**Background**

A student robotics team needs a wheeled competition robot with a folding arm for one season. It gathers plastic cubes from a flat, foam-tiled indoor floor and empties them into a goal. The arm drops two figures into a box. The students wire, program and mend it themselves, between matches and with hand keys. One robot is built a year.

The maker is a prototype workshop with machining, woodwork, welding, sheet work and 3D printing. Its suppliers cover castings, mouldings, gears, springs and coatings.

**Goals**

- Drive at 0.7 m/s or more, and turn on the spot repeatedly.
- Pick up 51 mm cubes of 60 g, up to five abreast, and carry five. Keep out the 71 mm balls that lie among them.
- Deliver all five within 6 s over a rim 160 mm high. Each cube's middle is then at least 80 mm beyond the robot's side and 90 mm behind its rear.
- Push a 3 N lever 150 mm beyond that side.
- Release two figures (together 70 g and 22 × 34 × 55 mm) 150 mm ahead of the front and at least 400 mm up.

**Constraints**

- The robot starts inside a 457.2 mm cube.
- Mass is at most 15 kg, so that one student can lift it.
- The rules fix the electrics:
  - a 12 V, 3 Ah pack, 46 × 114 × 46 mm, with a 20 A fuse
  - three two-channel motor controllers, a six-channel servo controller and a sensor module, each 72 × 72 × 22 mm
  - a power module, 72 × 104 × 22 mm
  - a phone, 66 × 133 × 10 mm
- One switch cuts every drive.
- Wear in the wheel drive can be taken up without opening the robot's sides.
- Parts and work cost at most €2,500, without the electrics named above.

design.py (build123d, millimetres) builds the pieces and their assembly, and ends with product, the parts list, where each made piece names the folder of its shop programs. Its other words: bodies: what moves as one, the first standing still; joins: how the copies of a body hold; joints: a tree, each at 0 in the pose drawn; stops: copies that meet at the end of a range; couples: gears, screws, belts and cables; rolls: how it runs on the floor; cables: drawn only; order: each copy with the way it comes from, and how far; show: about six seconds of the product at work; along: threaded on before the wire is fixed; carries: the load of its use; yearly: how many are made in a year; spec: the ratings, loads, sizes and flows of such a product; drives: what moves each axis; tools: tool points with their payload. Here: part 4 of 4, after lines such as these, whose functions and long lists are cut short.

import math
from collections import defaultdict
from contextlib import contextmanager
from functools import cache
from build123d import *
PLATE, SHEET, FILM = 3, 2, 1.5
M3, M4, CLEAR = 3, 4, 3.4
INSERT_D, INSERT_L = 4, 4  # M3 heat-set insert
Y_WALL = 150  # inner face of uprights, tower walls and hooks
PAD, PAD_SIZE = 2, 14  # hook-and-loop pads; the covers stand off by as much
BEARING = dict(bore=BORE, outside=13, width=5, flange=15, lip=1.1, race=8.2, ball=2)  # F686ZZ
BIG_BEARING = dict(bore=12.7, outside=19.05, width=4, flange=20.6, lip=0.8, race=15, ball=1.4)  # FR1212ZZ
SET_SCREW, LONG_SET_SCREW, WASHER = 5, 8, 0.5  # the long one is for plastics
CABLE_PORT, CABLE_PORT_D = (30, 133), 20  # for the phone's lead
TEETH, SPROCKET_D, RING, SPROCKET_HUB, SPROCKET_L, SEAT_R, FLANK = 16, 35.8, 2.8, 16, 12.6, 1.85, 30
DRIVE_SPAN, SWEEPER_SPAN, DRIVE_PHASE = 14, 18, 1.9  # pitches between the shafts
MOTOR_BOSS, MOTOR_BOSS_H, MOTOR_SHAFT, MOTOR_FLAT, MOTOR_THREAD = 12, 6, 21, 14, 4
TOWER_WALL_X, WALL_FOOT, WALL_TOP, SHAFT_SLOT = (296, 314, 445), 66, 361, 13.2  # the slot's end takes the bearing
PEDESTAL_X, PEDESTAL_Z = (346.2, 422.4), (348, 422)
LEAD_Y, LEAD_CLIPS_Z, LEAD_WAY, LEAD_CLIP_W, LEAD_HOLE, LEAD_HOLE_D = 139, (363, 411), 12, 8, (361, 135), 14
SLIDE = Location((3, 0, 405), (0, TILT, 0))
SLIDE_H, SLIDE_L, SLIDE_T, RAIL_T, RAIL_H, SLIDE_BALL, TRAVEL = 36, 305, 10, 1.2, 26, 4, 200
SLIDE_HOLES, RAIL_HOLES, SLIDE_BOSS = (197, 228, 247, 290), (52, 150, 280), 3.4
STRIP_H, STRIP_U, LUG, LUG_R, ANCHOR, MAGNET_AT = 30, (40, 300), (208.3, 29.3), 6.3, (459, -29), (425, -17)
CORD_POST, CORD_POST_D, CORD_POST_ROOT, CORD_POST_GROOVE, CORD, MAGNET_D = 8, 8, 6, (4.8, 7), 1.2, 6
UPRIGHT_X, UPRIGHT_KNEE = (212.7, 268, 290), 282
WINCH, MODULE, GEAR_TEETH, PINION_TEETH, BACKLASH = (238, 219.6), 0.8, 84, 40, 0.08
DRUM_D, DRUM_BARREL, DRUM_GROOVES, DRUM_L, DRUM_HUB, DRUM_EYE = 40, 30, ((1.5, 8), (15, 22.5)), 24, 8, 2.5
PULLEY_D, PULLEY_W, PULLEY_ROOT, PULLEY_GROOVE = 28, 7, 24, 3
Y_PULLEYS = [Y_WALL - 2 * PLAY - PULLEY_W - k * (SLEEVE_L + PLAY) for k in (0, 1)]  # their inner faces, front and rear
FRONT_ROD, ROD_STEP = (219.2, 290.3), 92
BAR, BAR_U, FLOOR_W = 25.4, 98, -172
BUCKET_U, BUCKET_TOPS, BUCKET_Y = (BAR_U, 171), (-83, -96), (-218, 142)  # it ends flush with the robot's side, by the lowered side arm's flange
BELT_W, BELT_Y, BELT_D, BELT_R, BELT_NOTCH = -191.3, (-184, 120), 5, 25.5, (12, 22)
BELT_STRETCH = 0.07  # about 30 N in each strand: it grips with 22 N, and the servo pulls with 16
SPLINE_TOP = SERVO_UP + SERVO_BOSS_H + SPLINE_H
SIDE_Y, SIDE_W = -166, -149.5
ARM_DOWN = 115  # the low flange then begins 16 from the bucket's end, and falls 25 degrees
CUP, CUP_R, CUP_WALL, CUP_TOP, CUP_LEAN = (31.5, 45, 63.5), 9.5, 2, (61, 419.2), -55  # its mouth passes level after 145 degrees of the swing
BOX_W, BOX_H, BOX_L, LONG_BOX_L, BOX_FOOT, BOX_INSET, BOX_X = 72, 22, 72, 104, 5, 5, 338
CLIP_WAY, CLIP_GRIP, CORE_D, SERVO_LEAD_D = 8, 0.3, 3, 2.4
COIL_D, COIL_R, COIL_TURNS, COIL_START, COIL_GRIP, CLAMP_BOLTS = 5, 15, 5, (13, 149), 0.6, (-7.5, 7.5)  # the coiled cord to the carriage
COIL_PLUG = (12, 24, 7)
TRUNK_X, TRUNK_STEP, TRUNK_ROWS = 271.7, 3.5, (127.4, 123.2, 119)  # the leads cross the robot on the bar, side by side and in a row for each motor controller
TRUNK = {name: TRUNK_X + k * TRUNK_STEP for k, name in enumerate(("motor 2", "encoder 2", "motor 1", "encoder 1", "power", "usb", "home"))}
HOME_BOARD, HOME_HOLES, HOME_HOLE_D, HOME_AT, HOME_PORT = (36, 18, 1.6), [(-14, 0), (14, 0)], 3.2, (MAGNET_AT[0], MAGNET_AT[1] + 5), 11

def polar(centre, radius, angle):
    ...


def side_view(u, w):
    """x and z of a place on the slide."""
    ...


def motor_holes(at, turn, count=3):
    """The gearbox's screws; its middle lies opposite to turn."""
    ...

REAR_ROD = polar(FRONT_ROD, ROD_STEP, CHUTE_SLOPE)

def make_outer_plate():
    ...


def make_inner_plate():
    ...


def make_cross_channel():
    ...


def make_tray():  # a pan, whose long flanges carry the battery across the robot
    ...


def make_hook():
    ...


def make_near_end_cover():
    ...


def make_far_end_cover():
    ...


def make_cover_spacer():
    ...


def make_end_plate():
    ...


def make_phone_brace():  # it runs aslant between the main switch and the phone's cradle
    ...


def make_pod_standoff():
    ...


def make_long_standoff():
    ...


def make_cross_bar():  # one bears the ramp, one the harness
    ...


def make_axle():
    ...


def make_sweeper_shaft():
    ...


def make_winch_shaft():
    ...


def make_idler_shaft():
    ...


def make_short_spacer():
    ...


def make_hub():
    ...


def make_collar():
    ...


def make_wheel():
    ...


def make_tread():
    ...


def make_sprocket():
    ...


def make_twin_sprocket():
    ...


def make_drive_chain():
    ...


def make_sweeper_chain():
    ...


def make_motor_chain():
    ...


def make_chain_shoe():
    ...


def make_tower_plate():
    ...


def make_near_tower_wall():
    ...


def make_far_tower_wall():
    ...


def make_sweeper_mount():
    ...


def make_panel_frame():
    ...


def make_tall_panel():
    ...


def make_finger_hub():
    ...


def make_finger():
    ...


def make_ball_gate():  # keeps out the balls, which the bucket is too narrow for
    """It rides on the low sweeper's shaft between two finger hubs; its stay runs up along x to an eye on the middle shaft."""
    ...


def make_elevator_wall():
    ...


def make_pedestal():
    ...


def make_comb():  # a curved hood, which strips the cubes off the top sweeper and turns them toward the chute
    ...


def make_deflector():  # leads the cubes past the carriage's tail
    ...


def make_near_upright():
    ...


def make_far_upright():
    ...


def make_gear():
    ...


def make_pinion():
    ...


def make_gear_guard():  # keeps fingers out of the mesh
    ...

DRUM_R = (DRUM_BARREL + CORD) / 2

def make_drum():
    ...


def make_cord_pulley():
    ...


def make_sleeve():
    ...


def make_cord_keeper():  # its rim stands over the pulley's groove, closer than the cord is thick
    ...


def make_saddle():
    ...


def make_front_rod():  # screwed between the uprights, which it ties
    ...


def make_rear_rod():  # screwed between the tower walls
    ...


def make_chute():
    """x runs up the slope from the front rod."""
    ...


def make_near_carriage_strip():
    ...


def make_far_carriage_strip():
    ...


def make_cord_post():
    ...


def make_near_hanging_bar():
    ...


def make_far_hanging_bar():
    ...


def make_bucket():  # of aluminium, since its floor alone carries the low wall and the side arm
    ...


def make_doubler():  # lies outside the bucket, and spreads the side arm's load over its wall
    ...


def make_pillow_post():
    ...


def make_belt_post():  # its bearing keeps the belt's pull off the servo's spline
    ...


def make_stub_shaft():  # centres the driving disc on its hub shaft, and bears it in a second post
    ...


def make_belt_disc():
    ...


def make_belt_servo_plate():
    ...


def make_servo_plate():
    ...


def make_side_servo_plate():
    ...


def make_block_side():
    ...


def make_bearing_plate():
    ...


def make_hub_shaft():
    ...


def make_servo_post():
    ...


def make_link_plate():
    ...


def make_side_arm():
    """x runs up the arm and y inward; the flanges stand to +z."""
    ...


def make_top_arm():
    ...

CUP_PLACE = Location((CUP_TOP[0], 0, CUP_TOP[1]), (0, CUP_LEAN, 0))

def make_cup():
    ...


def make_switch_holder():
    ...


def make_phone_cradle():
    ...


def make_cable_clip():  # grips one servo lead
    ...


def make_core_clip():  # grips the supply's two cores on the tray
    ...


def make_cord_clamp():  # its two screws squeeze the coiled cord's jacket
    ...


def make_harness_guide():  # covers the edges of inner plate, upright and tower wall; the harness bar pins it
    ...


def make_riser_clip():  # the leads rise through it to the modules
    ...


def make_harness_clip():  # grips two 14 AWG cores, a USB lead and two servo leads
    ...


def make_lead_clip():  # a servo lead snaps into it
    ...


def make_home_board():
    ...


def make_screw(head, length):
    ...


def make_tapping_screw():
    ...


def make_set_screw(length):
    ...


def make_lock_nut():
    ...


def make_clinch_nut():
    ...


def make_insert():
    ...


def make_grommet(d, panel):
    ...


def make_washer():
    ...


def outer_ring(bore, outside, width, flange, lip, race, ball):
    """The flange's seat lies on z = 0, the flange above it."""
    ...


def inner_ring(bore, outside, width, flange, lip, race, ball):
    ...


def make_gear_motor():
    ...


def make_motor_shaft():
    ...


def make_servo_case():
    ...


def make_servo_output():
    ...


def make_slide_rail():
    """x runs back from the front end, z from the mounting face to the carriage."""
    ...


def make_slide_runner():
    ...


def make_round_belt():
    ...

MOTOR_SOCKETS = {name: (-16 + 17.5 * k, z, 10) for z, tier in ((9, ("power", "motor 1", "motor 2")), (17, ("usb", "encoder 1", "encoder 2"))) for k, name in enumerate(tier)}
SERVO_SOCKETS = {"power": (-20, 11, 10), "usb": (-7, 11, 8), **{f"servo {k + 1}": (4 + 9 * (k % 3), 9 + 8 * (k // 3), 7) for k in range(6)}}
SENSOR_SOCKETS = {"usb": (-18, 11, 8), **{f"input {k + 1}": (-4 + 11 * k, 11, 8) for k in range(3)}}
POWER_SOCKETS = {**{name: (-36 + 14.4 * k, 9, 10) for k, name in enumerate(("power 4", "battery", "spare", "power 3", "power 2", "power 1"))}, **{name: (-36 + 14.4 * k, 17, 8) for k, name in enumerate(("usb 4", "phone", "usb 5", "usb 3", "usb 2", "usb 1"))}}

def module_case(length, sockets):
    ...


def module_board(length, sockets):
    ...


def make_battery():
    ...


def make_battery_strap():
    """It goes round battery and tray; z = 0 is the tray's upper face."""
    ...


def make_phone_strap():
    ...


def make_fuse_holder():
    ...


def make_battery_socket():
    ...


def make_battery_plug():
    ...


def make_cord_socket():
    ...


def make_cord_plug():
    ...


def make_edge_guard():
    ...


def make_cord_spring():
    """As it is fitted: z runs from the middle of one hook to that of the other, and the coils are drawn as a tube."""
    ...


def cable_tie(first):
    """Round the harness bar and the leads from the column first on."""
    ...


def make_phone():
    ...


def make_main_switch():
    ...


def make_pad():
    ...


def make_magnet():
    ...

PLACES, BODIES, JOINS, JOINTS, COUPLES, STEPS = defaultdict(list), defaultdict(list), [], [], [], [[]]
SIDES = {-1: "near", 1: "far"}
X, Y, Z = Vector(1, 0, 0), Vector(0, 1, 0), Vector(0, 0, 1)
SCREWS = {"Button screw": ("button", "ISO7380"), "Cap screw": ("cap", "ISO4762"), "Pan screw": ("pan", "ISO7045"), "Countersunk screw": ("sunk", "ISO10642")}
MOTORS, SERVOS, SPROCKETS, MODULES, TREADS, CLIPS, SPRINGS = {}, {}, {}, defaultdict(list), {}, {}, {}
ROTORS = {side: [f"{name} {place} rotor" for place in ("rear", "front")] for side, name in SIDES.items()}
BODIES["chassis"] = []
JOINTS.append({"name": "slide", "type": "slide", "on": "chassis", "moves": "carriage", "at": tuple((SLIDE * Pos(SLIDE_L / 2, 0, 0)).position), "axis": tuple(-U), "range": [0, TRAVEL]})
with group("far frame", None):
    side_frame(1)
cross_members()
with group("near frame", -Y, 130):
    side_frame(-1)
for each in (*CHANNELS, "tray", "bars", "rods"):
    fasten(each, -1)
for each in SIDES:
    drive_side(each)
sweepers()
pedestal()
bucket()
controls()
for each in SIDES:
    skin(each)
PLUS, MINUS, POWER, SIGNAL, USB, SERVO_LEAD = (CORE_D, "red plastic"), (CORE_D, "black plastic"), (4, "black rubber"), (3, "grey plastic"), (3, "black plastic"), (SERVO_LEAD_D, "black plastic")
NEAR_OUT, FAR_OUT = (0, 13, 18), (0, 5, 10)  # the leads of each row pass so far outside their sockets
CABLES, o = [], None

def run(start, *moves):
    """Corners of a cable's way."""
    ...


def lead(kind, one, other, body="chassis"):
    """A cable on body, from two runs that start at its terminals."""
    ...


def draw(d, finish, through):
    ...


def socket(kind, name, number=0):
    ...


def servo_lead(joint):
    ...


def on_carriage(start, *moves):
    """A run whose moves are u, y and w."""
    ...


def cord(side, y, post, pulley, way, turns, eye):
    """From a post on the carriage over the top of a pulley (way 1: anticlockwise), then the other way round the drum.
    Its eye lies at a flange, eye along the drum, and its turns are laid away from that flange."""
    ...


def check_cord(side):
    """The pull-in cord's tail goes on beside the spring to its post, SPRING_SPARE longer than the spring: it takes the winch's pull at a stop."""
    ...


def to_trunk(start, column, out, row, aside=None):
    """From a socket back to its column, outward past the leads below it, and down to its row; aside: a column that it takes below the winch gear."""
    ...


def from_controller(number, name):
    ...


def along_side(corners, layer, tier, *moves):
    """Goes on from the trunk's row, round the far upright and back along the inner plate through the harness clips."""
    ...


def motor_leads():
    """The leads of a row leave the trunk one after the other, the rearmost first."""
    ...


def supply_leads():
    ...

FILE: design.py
def module_leads():
    for kind, name in ((POWER, "power"), (USB, "usb")):
        for number, out in enumerate(FAR_OUT):
            lead(kind, to_trunk(socket("Power module", f"{name} {number + 1}"), name, out, number), from_controller(number, name))
        lead(kind, run(socket("Power module", f"{name} 4"), (TRUNK[name], o, o), (o, 186, 288)), run(socket("Servo controller", name), (TRUNK[name], o, o), (o, 186, 314)))
    to_sensor = lambda name, z: run(socket("Sensor module", name), (266, o, o), (o, o, z))
    down, usb = to_trunk(socket("Power module", "usb 5"), "usb", 15, 0, "encoder 1"), to_sensor("usb", 105)
    lead(USB, down + run((down[-1].X, usb[0].Y, down[-1].Z)), usb)
    x, z = side_view(*HOME_AT)
    lead(SIGNAL, run((x, PAD - Y_WALL, z), (o, -180, o), (TRUNK["home"], o, o), (o, o, TRUNK_ROWS[0]), (o, 62, o), (288, 80, 136)), to_sensor("input 1", 126))


def servo_leads():
    x, way = PEDESTAL_X[0] + SHEET + LEAD_WAY, (UPRIGHT_X[2] + TOWER_WALL_X[0]) / 2
    lead(SERVO_LEAD, run(socket("Servo controller", "servo 1"), (270, o, o), (o, o, 347), (way, o, o), (o, 143, o), (x, LEAD_Y, o), (o, o, 418)), run(servo_lead("top arm"), (349, o, o), (o, 105, o), (LEAD_HOLE[0], LEAD_HOLE[1] - 5, o)))
    fixed, (u, _, w) = CLIPS["chassis"].position, (SLIDE.inverse() * CLIPS["belt"]).position
    wall, _, clip_w = (SLIDE.inverse() * CLIPS["bucket"][0]).position
    ends = {"belt": [(o, 139, o), (o, o, w), (o, 118, o), (u, 92, o), (o, 6, o)], "side arm": [(o, -185, o), (wall + PLATE, o, SIDE_W - 16.2), (o, -76, o), (wall, -63, clip_w), (o, 9, o), (o, o, w), (BUCKET_U[0] + 6, o, o)]}
    for k, (joint, moves) in enumerate(ends.items()):
        a = 1 - 2 * k
        down = to_trunk(socket("Servo controller", f"servo {3 - k}"), "encoder 1", 33 + 3 * k, 1 + k, "motor 1")
        splice = run((fixed.X + a * SERVO_LEAD_D / 2, fixed.Y - 1, fixed.Z - 14), (o, o, 121 + 1.5 * a))
        lead(SERVO_LEAD, along_side(down, 2, a, (76, o, o), (62, 143, 121 + 1.5 * a), (40, o, o)), splice)
        outlet = (PLACES["Cord socket"][0] * Pos(a * 1.5, -COIL_PLUG[1], COIL_PLUG[2] / 2)).position
        lead(SERVO_LEAD, on_carriage(outlet, (o, 7.5 - 1.5 * a, o)), on_carriage(servo_lead(joint), *moves), "carriage")


def coiled_cord():
    """A retractile cord, 6 x 22 AWG in polyurethane, spliced to the two servo leads below the chassis's clamp and plugged in beyond the carriage's.
    There are 520 of it between the clamps, which lie 85 to 205 apart: it stays drawn up, 15 and more above the rear channel."""
    start, end = CLIPS["chassis"].position, CLIPS["carriage"].position
    first, last, count = start + X * COIL_R + Z * 4, end + Vector(-COIL_D, 2 * COIL_R, -COIL_R), 8 * COIL_TURNS
    through = [("chassis", start - Y - Z * 14, Z), ("chassis", start - Z * 4, Z)]
    for k in range(count + 1):
        (x, z), (dx, dz), settled = polar((0, 0), COIL_R, 180 - 45 * k), polar((0, 0), 1, 90 - 45 * k), 1 - (1 - k / count) ** 2
        middle = Vector(first.X + (last.X - first.X) * settled, first.Y + (last.Y - first.Y) * k / count, first.Z + (last.Z - first.Z) * settled)
        through.append(("chassis" if k <= count / 2 + 2 else "carriage", middle + Vector(x, 0, z), Vector(dx, (last.Y - first.Y) / (count * COIL_R * math.pi / 4), dz).normalized()))
    plug = (PLACES["Cord plug"][0] * Pos(0, COIL_PLUG[1] / 3, COIL_PLUG[2] / 2)).position
    draw(COIL_D, "black rubber", through + [("carriage", at, -Y) for at in (end + Y * 13, end - Y * 4, plug)])


for each in SIDES:
    cord(each, Y_PULLEYS[0] + PULLEY_W / 2, ANCHOR, FRONT_ROD, 1, 0, DRUM_GROOVES[0][0] + CORD / 2)  # it winds on two turns, inward
    cord(each, Y_PULLEYS[1] + PULLEY_W / 2, LUG, REAR_ROD, -1, 3, DRUM_GROOVES[1][1] - CORD / 2)  # it pays out two turns
    check_cord(each)
coiled_cord()
supply_leads()
module_leads()
motor_leads()
servo_leads()


def copies(piece, shape):
    return [place * shape for place in PLACES[piece]]


if __name__ == "__main__":
    assembly = Compound(children=[
        *copies("Outer plate", make_outer_plate()),  # Outer plate
        *copies("Inner plate", make_inner_plate()),  # Inner plate
        *copies("Cross channel", make_cross_channel()),  # Cross channel
        *copies("Tray", make_tray()),  # Tray
        *copies("Hook", make_hook()),  # Hook
        *copies("Near end cover", make_near_end_cover()),  # Near end cover
        *copies("Far end cover", make_far_end_cover()),  # Far end cover
        *copies("Cover spacer", make_cover_spacer()),  # Cover spacer
        *copies("End plate", make_end_plate()),  # End plate
        *copies("Phone brace", make_phone_brace()),  # Phone brace
        *copies("Pod standoff", make_pod_standoff()),  # Pod standoff
        *copies("Long standoff", make_long_standoff()),  # Long standoff
        *copies("Cross bar", make_cross_bar()),  # Cross bar
        *copies("Axle", make_axle()),  # Axle
        *copies("Sweeper shaft", make_sweeper_shaft()),  # Sweeper shaft
        *copies("Winch shaft", make_winch_shaft()),  # Winch shaft
        *copies("Idler shaft", make_idler_shaft()),  # Idler shaft
        *copies("Short spacer", make_short_spacer()),  # Short spacer
        *copies("Hub", make_hub()),  # Hub
        *copies("Collar", make_collar()),  # Collar
        *copies("Wheel", make_wheel()),  # Wheel
        *copies("Tread", make_tread()),  # Tread
        *copies("Sprocket", make_sprocket()),  # Sprocket
        *copies("Twin sprocket", make_twin_sprocket()),  # Twin sprocket
        *copies("Chain shoe", make_chain_shoe()),  # Chain shoe
        *copies("Tower plate", make_tower_plate()),  # Tower plate
        *copies("Near tower wall", make_near_tower_wall()),  # Near tower wall
        *copies("Far tower wall", make_far_tower_wall()),  # Far tower wall
        *copies("Sweeper mount", make_sweeper_mount()),  # Sweeper mount
        *copies("Panel frame", make_panel_frame()),  # Panel frame
        *copies("Tall panel", make_tall_panel()),  # Tall panel
        *copies("Finger hub", make_finger_hub()),  # Finger hub
        *copies("Finger", make_finger()),  # Finger
        *copies("Ball gate", make_ball_gate()),  # Ball gate
        *copies("Elevator wall", make_elevator_wall()),  # Elevator wall
        *copies("Pedestal", make_pedestal()),  # Pedestal
        *copies("Comb", make_comb()),  # Comb
        *copies("Deflector", make_deflector()),  # Deflector
        *copies("Near upright", make_near_upright()),  # Near upright
        *copies("Far upright", make_far_upright()),  # Far upright
        *copies("Gear", make_gear()),  # Gear
        *copies("Pinion", make_pinion()),  # Pinion
        *copies("Gear guard", make_gear_guard()),  # Gear guard
        *copies("Drum", make_drum()),  # Drum
        *copies("Cord pulley", make_cord_pulley()),  # Cord pulley
        *copies("Sleeve", make_sleeve()),  # Sleeve
        *copies("Cord keeper", make_cord_keeper()),  # Cord keeper
        *copies("Saddle", make_saddle()),  # Saddle
        *copies("Front rod", make_front_rod()),  # Front rod
        *copies("Rear rod", make_rear_rod()),  # Rear rod
        *copies("Chute", make_chute()),  # Chute
        *copies("Near carriage strip", make_near_carriage_strip()),  # Near carriage strip
        *copies("Far carriage strip", make_far_carriage_strip()),  # Far carriage strip
        *copies("Cord post", make_cord_post()),  # Cord post
        *copies("Near hanging bar", make_near_hanging_bar()),  # Near hanging bar
        *copies("Far hanging bar", make_far_hanging_bar()),  # Far hanging bar
        *copies("Bucket", make_bucket()),  # Bucket
        *copies("Doubler", make_doubler()),  # Doubler
        *copies("Pillow post", make_pillow_post()),  # Pillow post
        *copies("Belt post", make_belt_post()),  # Belt post
        *copies("Stub shaft", make_stub_shaft()),  # Stub shaft
        *copies("Belt disc", make_belt_disc()),  # Belt disc
        *copies("Belt servo plate", make_belt_servo_plate()),  # Belt servo plate
        *copies("Servo plate", make_servo_plate()),  # Servo plate
        *copies("Side servo plate", make_side_servo_plate()),  # Side servo plate
        *copies("Block side", make_block_side()),  # Block side
        *copies("Bearing plate", make_bearing_plate()),  # Bearing plate
        *copies("Hub shaft", make_hub_shaft()),  # Hub shaft
        *copies("Servo post", make_servo_post()),  # Servo post
        *copies("Link plate", make_link_plate()),  # Link plate
        *copies("Side arm", make_side_arm()),  # Side arm
        *copies("Top arm", make_top_arm()),  # Top arm
        *copies("Cup", make_cup()),  # Cup
        *copies("Switch holder", make_switch_holder()),  # Switch holder
        *copies("Phone cradle", make_phone_cradle()),  # Phone cradle
        *copies("Cable clip", make_cable_clip()),  # Cable clip
        *copies("Core clip", make_core_clip()),  # Core clip
        *copies("Cord clamp", make_cord_clamp()),  # Cord clamp
        *copies("Harness guide", make_harness_guide()),  # Harness guide
        *copies("Riser clip", make_riser_clip()),  # Riser clip
        *copies("Harness clip", make_harness_clip()),  # Harness clip
        *copies("Lead clip", make_lead_clip()),  # Lead clip
        *copies("Home board", make_home_board()),  # Home board
        *copies("Drive chain", make_drive_chain()),  # Drive chain
        *copies("Sweeper chain", make_sweeper_chain()),  # Sweeper chain
        *copies("Motor chain", make_motor_chain()),  # Motor chain
        *copies("Bearing outer ring", outer_ring(**BEARING)),  # Bearing outer ring
        *copies("Bearing inner ring", inner_ring(**BEARING)),  # Bearing inner ring
        *copies("Block bearing outer ring", outer_ring(**BIG_BEARING)),  # Block bearing outer ring
        *copies("Block bearing inner ring", inner_ring(**BIG_BEARING)),  # Block bearing inner ring
        *copies("Gear motor 40", make_gear_motor()),  # Gear motor 40
        *copies("Motor shaft 40", make_motor_shaft()),  # Motor shaft 40
        *copies("Servo case", make_servo_case()),  # Servo case
        *copies("Servo output", make_servo_output()),  # Servo output
        *copies("Belt servo case", make_servo_case()),  # Belt servo case
        *copies("Belt servo output", make_servo_output()),  # Belt servo output
        *copies("Slide rail", make_slide_rail()),  # Slide rail
        *copies("Slide runner", make_slide_runner()),  # Slide runner
        *copies("Round belt", make_round_belt()),  # Round belt
        *copies("Battery", make_battery()),  # Battery
        *copies("Battery socket", make_battery_socket()),  # Battery socket
        *copies("Battery plug", make_battery_plug()),  # Battery plug
        *copies("Fuse holder", make_fuse_holder()),  # Fuse holder
        *copies("Cord socket", make_cord_socket()),  # Cord socket
        *copies("Cord plug", make_cord_plug()),  # Cord plug
        *copies("Cord spring", make_cord_spring()),  # Cord spring
        *copies("Edge guard", make_edge_guard()),  # Edge guard
        *copies("Phone", make_phone()),  # Phone
        *copies("Main switch", make_main_switch()),  # Main switch
        *copies("Hook-and-loop pad", make_pad()),  # Hook-and-loop pad
        *copies("Magnet", make_magnet()),  # Magnet
        *copies("Battery strap", make_battery_strap()),  # Battery strap
        *copies("Phone strap", make_phone_strap()),  # Phone strap
        *copies("Wide cable tie", cable_tie("motor 2")),  # Wide cable tie
        *copies("Cable tie", cable_tie("encoder 1")),  # Cable tie
        *copies("Set screw M4x5", make_set_screw(SET_SCREW)),  # Set screw M4x5
        *copies("Set screw M4x8", make_set_screw(LONG_SET_SCREW)),  # Set screw M4x8
        *copies("Lock nut M3", make_lock_nut()),  # Lock nut M3
        *copies("Clinch nut M3", make_clinch_nut()),  # Clinch nut M3
        *copies("Insert M3", make_insert()),  # Insert M3
        *copies("Grommet", make_grommet(CABLE_PORT_D, PLATE)),  # Grommet
        *copies("Small grommet", make_grommet(LEAD_HOLE_D, SHEET)),  # Small grommet
        *copies("Washer M3", make_washer()),  # Washer M3
        *copies("Tapping screw", make_tapping_screw()),  # Tapping screw
        *copies("Power module case", module_case(LONG_BOX_L, POWER_SOCKETS)),  # Power module case
        *copies("Power module board", module_board(LONG_BOX_L, POWER_SOCKETS)),  # Power module board
        *copies("Motor controller case", module_case(BOX_L, MOTOR_SOCKETS)),  # Motor controller case
        *copies("Motor controller board", module_board(BOX_L, MOTOR_SOCKETS)),  # Motor controller board
        *copies("Servo controller case", module_case(BOX_L, SERVO_SOCKETS)),  # Servo controller case
        *copies("Servo controller board", module_board(BOX_L, SERVO_SOCKETS)),  # Servo controller board
        *copies("Sensor module case", module_case(BOX_L, SENSOR_SOCKETS)),  # Sensor module case
        *copies("Sensor module board", module_board(BOX_L, SENSOR_SOCKETS)),  # Sensor module board
        *copies("Button screw M3x10", make_screw("button", 10)),  # Button screw M3x10
        *copies("Button screw M3x12", make_screw("button", 12)),  # Button screw M3x12
        *copies("Button screw M3x14", make_screw("button", 14)),  # Button screw M3x14
        *copies("Button screw M3x5", make_screw("button", 5)),  # Button screw M3x5
        *copies("Button screw M3x6", make_screw("button", 6)),  # Button screw M3x6
        *copies("Button screw M3x8", make_screw("button", 8)),  # Button screw M3x8
        *copies("Cap screw M3x8", make_screw("cap", 8)),  # Cap screw M3x8
        *copies("Countersunk screw M3x10", make_screw("sunk", 10)),  # Countersunk screw M3x10
        *copies("Countersunk screw M3x12", make_screw("sunk", 12)),  # Countersunk screw M3x12
        *copies("Countersunk screw M3x6", make_screw("sunk", 6)),  # Countersunk screw M3x6
        *copies("Countersunk screw M3x8", make_screw("sunk", 8)),  # Countersunk screw M3x8
        *copies("Pan screw M3x6", make_screw("pan", 6)),  # Pan screw M3x6
    ])

AL, BENT, HARD, STEEL, PC, POM = "aluminium 6061-T6", "aluminium 5052-H32", "aluminium 7075-T6", "alloy steel 42CrMo4", "PC", "acetal (POM)"
RED, WHITE_COAT, BRIGHT, STAINLESS, WHITE, BLACK = "#f01414 paint", "white paint", "aluminium", "stainless steel", "white plastic", "black plastic"
MADE = {
    "Outer plate": (AL, RED),
    "Inner plate": (AL, BRIGHT),
    "Cross channel": (BENT, BRIGHT),
    "Tray": (BENT, BRIGHT),
    "Hook": (AL, BRIGHT),
    "Near end cover": (PC, WHITE),
    "Far end cover": (PC, WHITE),
    "Cover spacer": (PC, WHITE),
    "End plate": (PC, WHITE),
    "Phone brace": (BENT, BRIGHT),
    "Pod standoff": (AL, BRIGHT),
    "Long standoff": (AL, BRIGHT),
    "Cross bar": (AL, BRIGHT),
    "Axle": (STEEL, "steel"),
    "Sweeper shaft": (STEEL, "steel"),
    "Winch shaft": (STEEL, "steel"),
    "Idler shaft": (STEEL, "steel"),
    "Short spacer": (AL, BRIGHT),
    "Hub": (AL, BRIGHT),
    "Collar": (AL, BRIGHT),
    "Wheel": ("PETG", BLACK),
    "Tread": ("rubber NR", "black rubber"),
    "Sprocket": (HARD, BRIGHT),
    "Twin sprocket": (HARD, BRIGHT),
    "Chain shoe": ("PA12", WHITE),
    "Tower plate": (AL, RED),
    "Near tower wall": (AL, BRIGHT),
    "Far tower wall": (AL, BRIGHT),
    "Sweeper mount": (AL, BRIGHT),
    "Panel frame": (AL, BRIGHT),
    "Tall panel": (PC, WHITE),
    "Finger hub": (AL, BRIGHT),
    "Finger": ("rubber NR", "#8c8c86 rubber"),
    "Ball gate": ("PA12", WHITE),
    "Elevator wall": (PC, WHITE),
    "Pedestal": (BENT, WHITE_COAT),
    "Comb": (PC, WHITE),
    "Deflector": (BENT, BRIGHT),
    "Near upright": (AL, WHITE_COAT),
    "Far upright": (AL, WHITE_COAT),
    "Gear": (HARD, BRIGHT),
    "Pinion": ("brass C360", "brass"),
    "Gear guard": ("PETG", BLACK),
    "Drum": (AL, BRIGHT),
    "Cord pulley": (POM, WHITE),
    "Sleeve": (POM, WHITE),
    "Cord keeper": ("PA12", WHITE),
    "Saddle": (POM, WHITE),
    "Front rod": ("stainless steel 304", STAINLESS),
    "Rear rod": ("stainless steel 304", STAINLESS),
    "Chute": ("PP", WHITE),
    "Near carriage strip": (AL, BRIGHT),
    "Far carriage strip": (AL, BRIGHT),
    "Cord post": (AL, BRIGHT),
    "Near hanging bar": (AL, RED),
    "Far hanging bar": (AL, RED),
    "Bucket": (BENT, WHITE_COAT),
    "Doubler": (AL, BRIGHT),
    "Pillow post": (AL, BRIGHT),
    "Belt post": (AL, BRIGHT),
    "Stub shaft": (AL, BRIGHT),
    "Belt disc": (POM, WHITE),
    "Belt servo plate": (BENT, BRIGHT),
    "Servo plate": (HARD, BRIGHT),
    "Side servo plate": (HARD, BRIGHT),
    "Block side": (AL, BRIGHT),
    "Bearing plate": (AL, BRIGHT),
    "Hub shaft": (AL, BRIGHT),
    "Servo post": (AL, BRIGHT),
    "Link plate": (AL, BRIGHT),
    "Side arm": (BENT, WHITE_COAT),
    "Top arm": (HARD, RED),
    "Cup": ("PETG", "#f01414 plastic"),
    "Switch holder": ("PETG", BLACK),
    "Phone cradle": ("PETG", BLACK),
    "Cable clip": ("PETG", BLACK),
    "Core clip": ("PETG", BLACK),
    "Cord clamp": ("PETG", BLACK),
    "Harness guide": ("PA12", WHITE),
    "Riser clip": ("PETG", BLACK),
    "Harness clip": ("PETG", BLACK),
    "Lead clip": ("PETG", BLACK),
    "Home board": ("FR4", "green plastic"),
}


def unit(bought, material, finish, grams, threads=(), depth=0):
    """A bought piece; threads: the mouths of its M3 holes, which run depth along z."""
    listed = [{"male": False, "d": M3, "pitch": 0.5, "from": [x, y, z], "to": [x, y, z + depth]} for x, y, z in threads]
    return {"bought": bought, "material": material, "finish": finish, "grams": grams, **({"threads": listed} if listed else {})}


def motor_unit(ratio, rpm, stall):
    name = f"spur gear motor 37 mm, 12 V, {ratio}:1, {rpm} rpm, {stall} N m and 11.5 A at stall, with encoder"
    return {f"Gear motor {ratio}": unit(name, "steel", "zinc steel", 330, [(*p, 0) for p in motor_holes((0, 0), 0, 6)], -MOTOR_THREAD), f"Motor shaft {ratio}": unit(name, "steel", "steel", 8)}


def servo_unit(kind, name, grams):
    return {f"{kind} case": unit(name, "pa6, glass-filled", "#454545 plastic", grams), f"{kind} output": unit(name, "brass", "brass", 1.5, [(0, 0, SPLINE_TOP)], -6)}


def bearing_unit(kind, name, grams):
    return {f"{kind} outer ring": unit(name, "bearing steel", "steel", 0.7 * grams), f"{kind} inner ring": unit(name, "bearing steel", "steel", 0.3 * grams)}


def module_unit(kind, name, grams):
    return {f"{kind} case": unit(name, "PC", "clear", 0.5 * grams), f"{kind} board": unit(name, "FR4", "green plastic", 0.5 * grams)}


def drive(joint, by, stall, speed):
    """A third of the stall figure is borne for good."""
    return {"joint": joint, "by": by, "rated": round(stall / 3, 2), "peak": round(stall, 2), "speed": round(speed)}


MOTOR_STALL, MOTOR_RPM, SERVO_STALL, BELT_STALL = 2.5, 160, 1.3, 0.4
BELT_PATH = 2 * (BELT_Y[1] - BELT_Y[0]) + 2 * math.pi * BELT_R
PACK_NAME = "NiMH battery pack 12 V 3000 mAh, ten sub-C cells, with a blade fuse 20 A 32 V in its plus lead"
SLIDE_NAME = "ball-bearing drawer slide 36 x 305, two rails, 200 travel, M3 collars, 25 kg"
# Set screws, and screws without a lock nut, are bought with a nylon locking patch, which is not drawn
BOUGHT = {
    **{name: {"bought": f"{SCREWS[kind][1]} M3x{length}"} for name in PLACES for kind, _, length in [name.rpartition(" M3x")] if kind in SCREWS},
    **{f"Set screw M4x{length}": {"bought": f"ISO4026 M4x{length}"} for length in (SET_SCREW, LONG_SET_SCREW)},
    "Lock nut M3": {"bought": "ISO10511 M3"},
    "Clinch nut M3": {"bought": "CLINCH M3"},
    "Insert M3": {"bought": f"INSERT M3x{INSERT_L}"},
    "Grommet": unit("push-in cable grommet with a barb, 20 hole, 15 bore, 3 mm panel", "rubber", "black rubber", 2),
    "Small grommet": unit("push-in cable grommet with a barb, 14 hole, 10.5 bore, 2 mm panel", "rubber", "black rubber", 0.7),
    "Washer M3": {"bought": "ISO7089 M3"},
    "Tapping screw": {"bought": "TAPPING 2.9x9.5"},
    "Magnet": {"bought": "MAGNET 6x3"},
    **motor_unit(40, MOTOR_RPM, MOTOR_STALL),
    **servo_unit("Servo", f"hobby servo standard 60 g, metal gears, 180 deg, 6 V, {SERVO_STALL} N m, 2 A at stall", 58),
    **servo_unit("Belt servo", f"hobby servo standard 42 g, turns on and on, 6 V, 55 rpm, {BELT_STALL} N m, 0.8 A at stall", 41),
    **bearing_unit("Bearing", "flanged ball bearing F686ZZ 6 x 13 x 5", 3),
    **bearing_unit("Block bearing", "flanged ball bearing FR1212ZZ 12.7 x 19.05 x 4", 3.5),
    **module_unit("Power module", "power distribution module 12 V 20 A with seven-port USB hub", 110),
    **module_unit("Motor controller", "two-channel DC motor controller module 12 V, 12 A peak a channel, encoder inputs, USB", 70),
    **module_unit("Servo controller", "six-channel servo controller module 12 V in, 6 V 5 A out, USB", 65),
    **module_unit("Sensor module", "sensor interface module with gyro, USB 5 V", 55),
    "Drive chain": unit(f"roller chain 04C-1, simplex, {2 * DRIVE_SPAN + TEETH} pitches", "steel", "grey steel", 39),
    **{name: unit(f"roller chain 04C-1, simplex, {2 * SWEEPER_SPAN + TEETH} pitches", "steel", "grey steel", 46) for name in ("Sweeper chain", "Motor chain")},
    "Round belt": unit(f"polyurethane cord 5 mm, welded into a loop of {BELT_PATH / (1 + BELT_STRETCH):.0f}", "TPU", "#3c3c3c rubber", 17),  # welded slack through the floor's slot, then rolled onto the discs
    "Slide rail": unit(SLIDE_NAME, "zinc steel", "white paint", 165, [(u, 0, 0) for u in SLIDE_HOLES], SLIDE_BOSS),

    "Slide runner": unit(SLIDE_NAME, "zinc steel", "zinc steel", 105, [(u, 0, SLIDE_T) for u in RAIL_HOLES], -SLIDE_BOSS),
    "Battery": unit(PACK_NAME, "steel", "#202838 plastic", 610),
    **{f"Battery {half}": unit("keyed two-pole connector XT60, 30 A, plug and screw-down socket", "PA6", "yellow plastic", 4) for half in ("socket", "plug")},
    "Wide cable tie": {**unit("cable tie 3.6 x 140", "PA6", "black plastic", 0.6), "flexible": True},
    "Cable tie": {**unit("cable tie 3.6 x 100", "PA6", "black plastic", 0.5), "flexible": True},
    "Battery strap": {**unit("hook-and-loop cinch strap 25 x 250", "PA6", "black plastic", 5), "flexible": True},
    "Phone strap": {**unit("hook-and-loop strap 10 x 130 with two self-adhesive patches", "PA6", "black plastic", 1), "flexible": True},
    "Fuse holder": unit(PACK_NAME, "PA6", "black plastic", 12),
    **{f"Cord {half}": unit("keyed, latching six-pole connector, 3 mm pitch, 5 A, plug and socket", "PA6", "black plastic", 1.5) for half in ("socket", "plug")},
    "Cord spring": unit("extension spring with long hooks, wire 1, outside 8, 24 coils, free length 48, 1.2 N/mm, 42 N at most", "spring steel", "steel", 3.5),  # fitted at 58, it pulls with 17 N; its check cord is taut at 32 N
    "Edge guard": unit("self-adhesive PVC edge guard, angle 4 x 4.5 x 1, cut to 73", "PVC", "black plastic", 0.7),
    "Main switch": unit("automotive snap-in rocker switch 21 x 15, on-off, 20 A 14 V DC", "PA6", "white plastic", 5),
    "Phone": unit("Android phone 4.5 inch with its own cell, as robot controller", "PC", "black plastic", 130),
    "Hook-and-loop pad": unit("self-adhesive hook-and-loop pad 28 x 14, mated pair", "PA6", "black plastic", 0.5),
}

product = {
    "name": "Six-wheeled competition robot with sweeper tower, sliding bucket and folding arm",
    "yearly": 1,
    "pieces": {**{name: {"folder": name.lower().replace(" ", "_"), "material": material, "finish": finish} for name, (material, finish) in MADE.items()}, **BOUGHT},
    "bodies": BODIES,
    "joins": JOINS,
    "joints": JOINTS,
    "stops": [{"joint": "slide", "at": at, "between": ["Slide runner-1", "Slide rail-1"]} for at in (0, TRAVEL)],
    "couples": COUPLES,
    # The middle wheels stand lower, so that it rolls on four wheels and rocks half a degree either way, onto the front or the rear pair
    "rolls": {"along": [1, 0, 0], "wheels": [[body, tread] for body, tread in TREADS.items()]},
    "drives": [
        *[drive(rotor, MOTORS[rotor][0], MOTOR_STALL, 6 * MOTOR_RPM) for side in SIDES for rotor in ROTORS[side]],
        drive("low sweeper", MOTORS["sweeper rotor"][0], MOTOR_STALL, 6 * MOTOR_RPM),
        drive("slide", MOTORS["winch rotor"][0], 0.85 * MOTOR_STALL * GEAR_TEETH / PINION_TEETH / DRUM_R * 1000, MOTOR_RPM * PINION_TEETH / GEAR_TEETH * math.pi / 30 * DRUM_R),
        drive("belt", SERVOS["belt"][0], BELT_STALL, 330),
        drive("side arm", SERVOS["side arm"][0], SERVO_STALL, 300),
        drive("top arm", SERVOS["top arm"][0], SERVO_STALL, 300),
    ],
    "tools": [
        {"on": "Bucket-1", "at": tuple((SLIDE * Pos(sum(BUCKET_U) / 2, 0, FLOOR_W + 30)).position), "payload_kg": 0.3},
        {"on": "Cup-1", "at": tuple((CUP_PLACE * Pos(0, 0, -CUP[2] / 2)).position), "payload_kg": 0.07},
    ],
    # 12 V: NiMH pack, 3 Ah, with the 20 A fuse on it, 18 mm of wire from its cells; keyed plug, then the main switch, which cuts every drive; 14 AWG cores to the power module.
    # The game's rules set this fuse, and it guards switch, module and cores: it passes the 46 A of a start, and opens on a held stall.
    # Driving and sweeping take about 12 A; the program ramps the motors and backs off one whose encoder stands still.
    # 12 V branches, 2 x 16 AWG: power module to three motor controllers (12 A peak a channel) and to the servo controller.
    # 6 V, 5 A: from the servo controller. 5 V, 0.5 A a port: USB hub in the power module, to the five modules' logic.
    # Phone: its own 3.8 V cell; USB to the hub. The drivers' stop goes by radio, and a lost link stops the motors.
    # Motor controller 1: sweepers and winch. 2: far rear and far front motor. 3: near rear and near front. Each motor
    # (11.5 A at stall, braked by shorting) has 2 x 16 AWG, and its 5 V encoder 4 x 26 AWG to the same channel.
    # Servo controller, 3 x 22 AWG each: 1 top arm (2 A at stall), 2 side arm (2 A), 3 belt (0.8 A); 2 and 3 through the coiled cord and its plug.
    # Sensor module: gyro inside; input 1 is the slide's home board (Hall switch, 5 V, 5 mA), 26 AWG.
    # No lead runs in a drive pod: the harness is tied to its cross bar, crosses the side frames in plastic guides, rises through clips,
    # and is clipped inside the far inner plate and on the tray.
    # Four cords of 1.2 mm braided polyethylene, with spliced eyes: two pull the carriage out, two pull it in, each of these through a spring.
    "cables": CABLES,
    "order": STEPS[0],
    "show": [
        {"move": {"roll": 300, "low sweeper": 720, "top arm": 175}, "seconds": 2.5},
        {"move": {"slide": TRAVEL, "top arm": 60}, "seconds": 1.6},
        {"move": {"side arm": ARM_DOWN}, "seconds": 0.6},
        {"move": {"belt": 720}, "seconds": 2.2, "steady": True},
        {"move": {"side arm": 0}, "seconds": 0.6},
        {"move": {"slide": 0, "top arm": 0, "roll": 0}, "seconds": 1.6},
    ],
    "carries": [{"on": ["Bucket-1"], "newtons": 3}],  # five cubes; the gates keep the game's balls out
    "spec": {"size": [455, None, 455], "volts": 12, "grams": 11500},
}
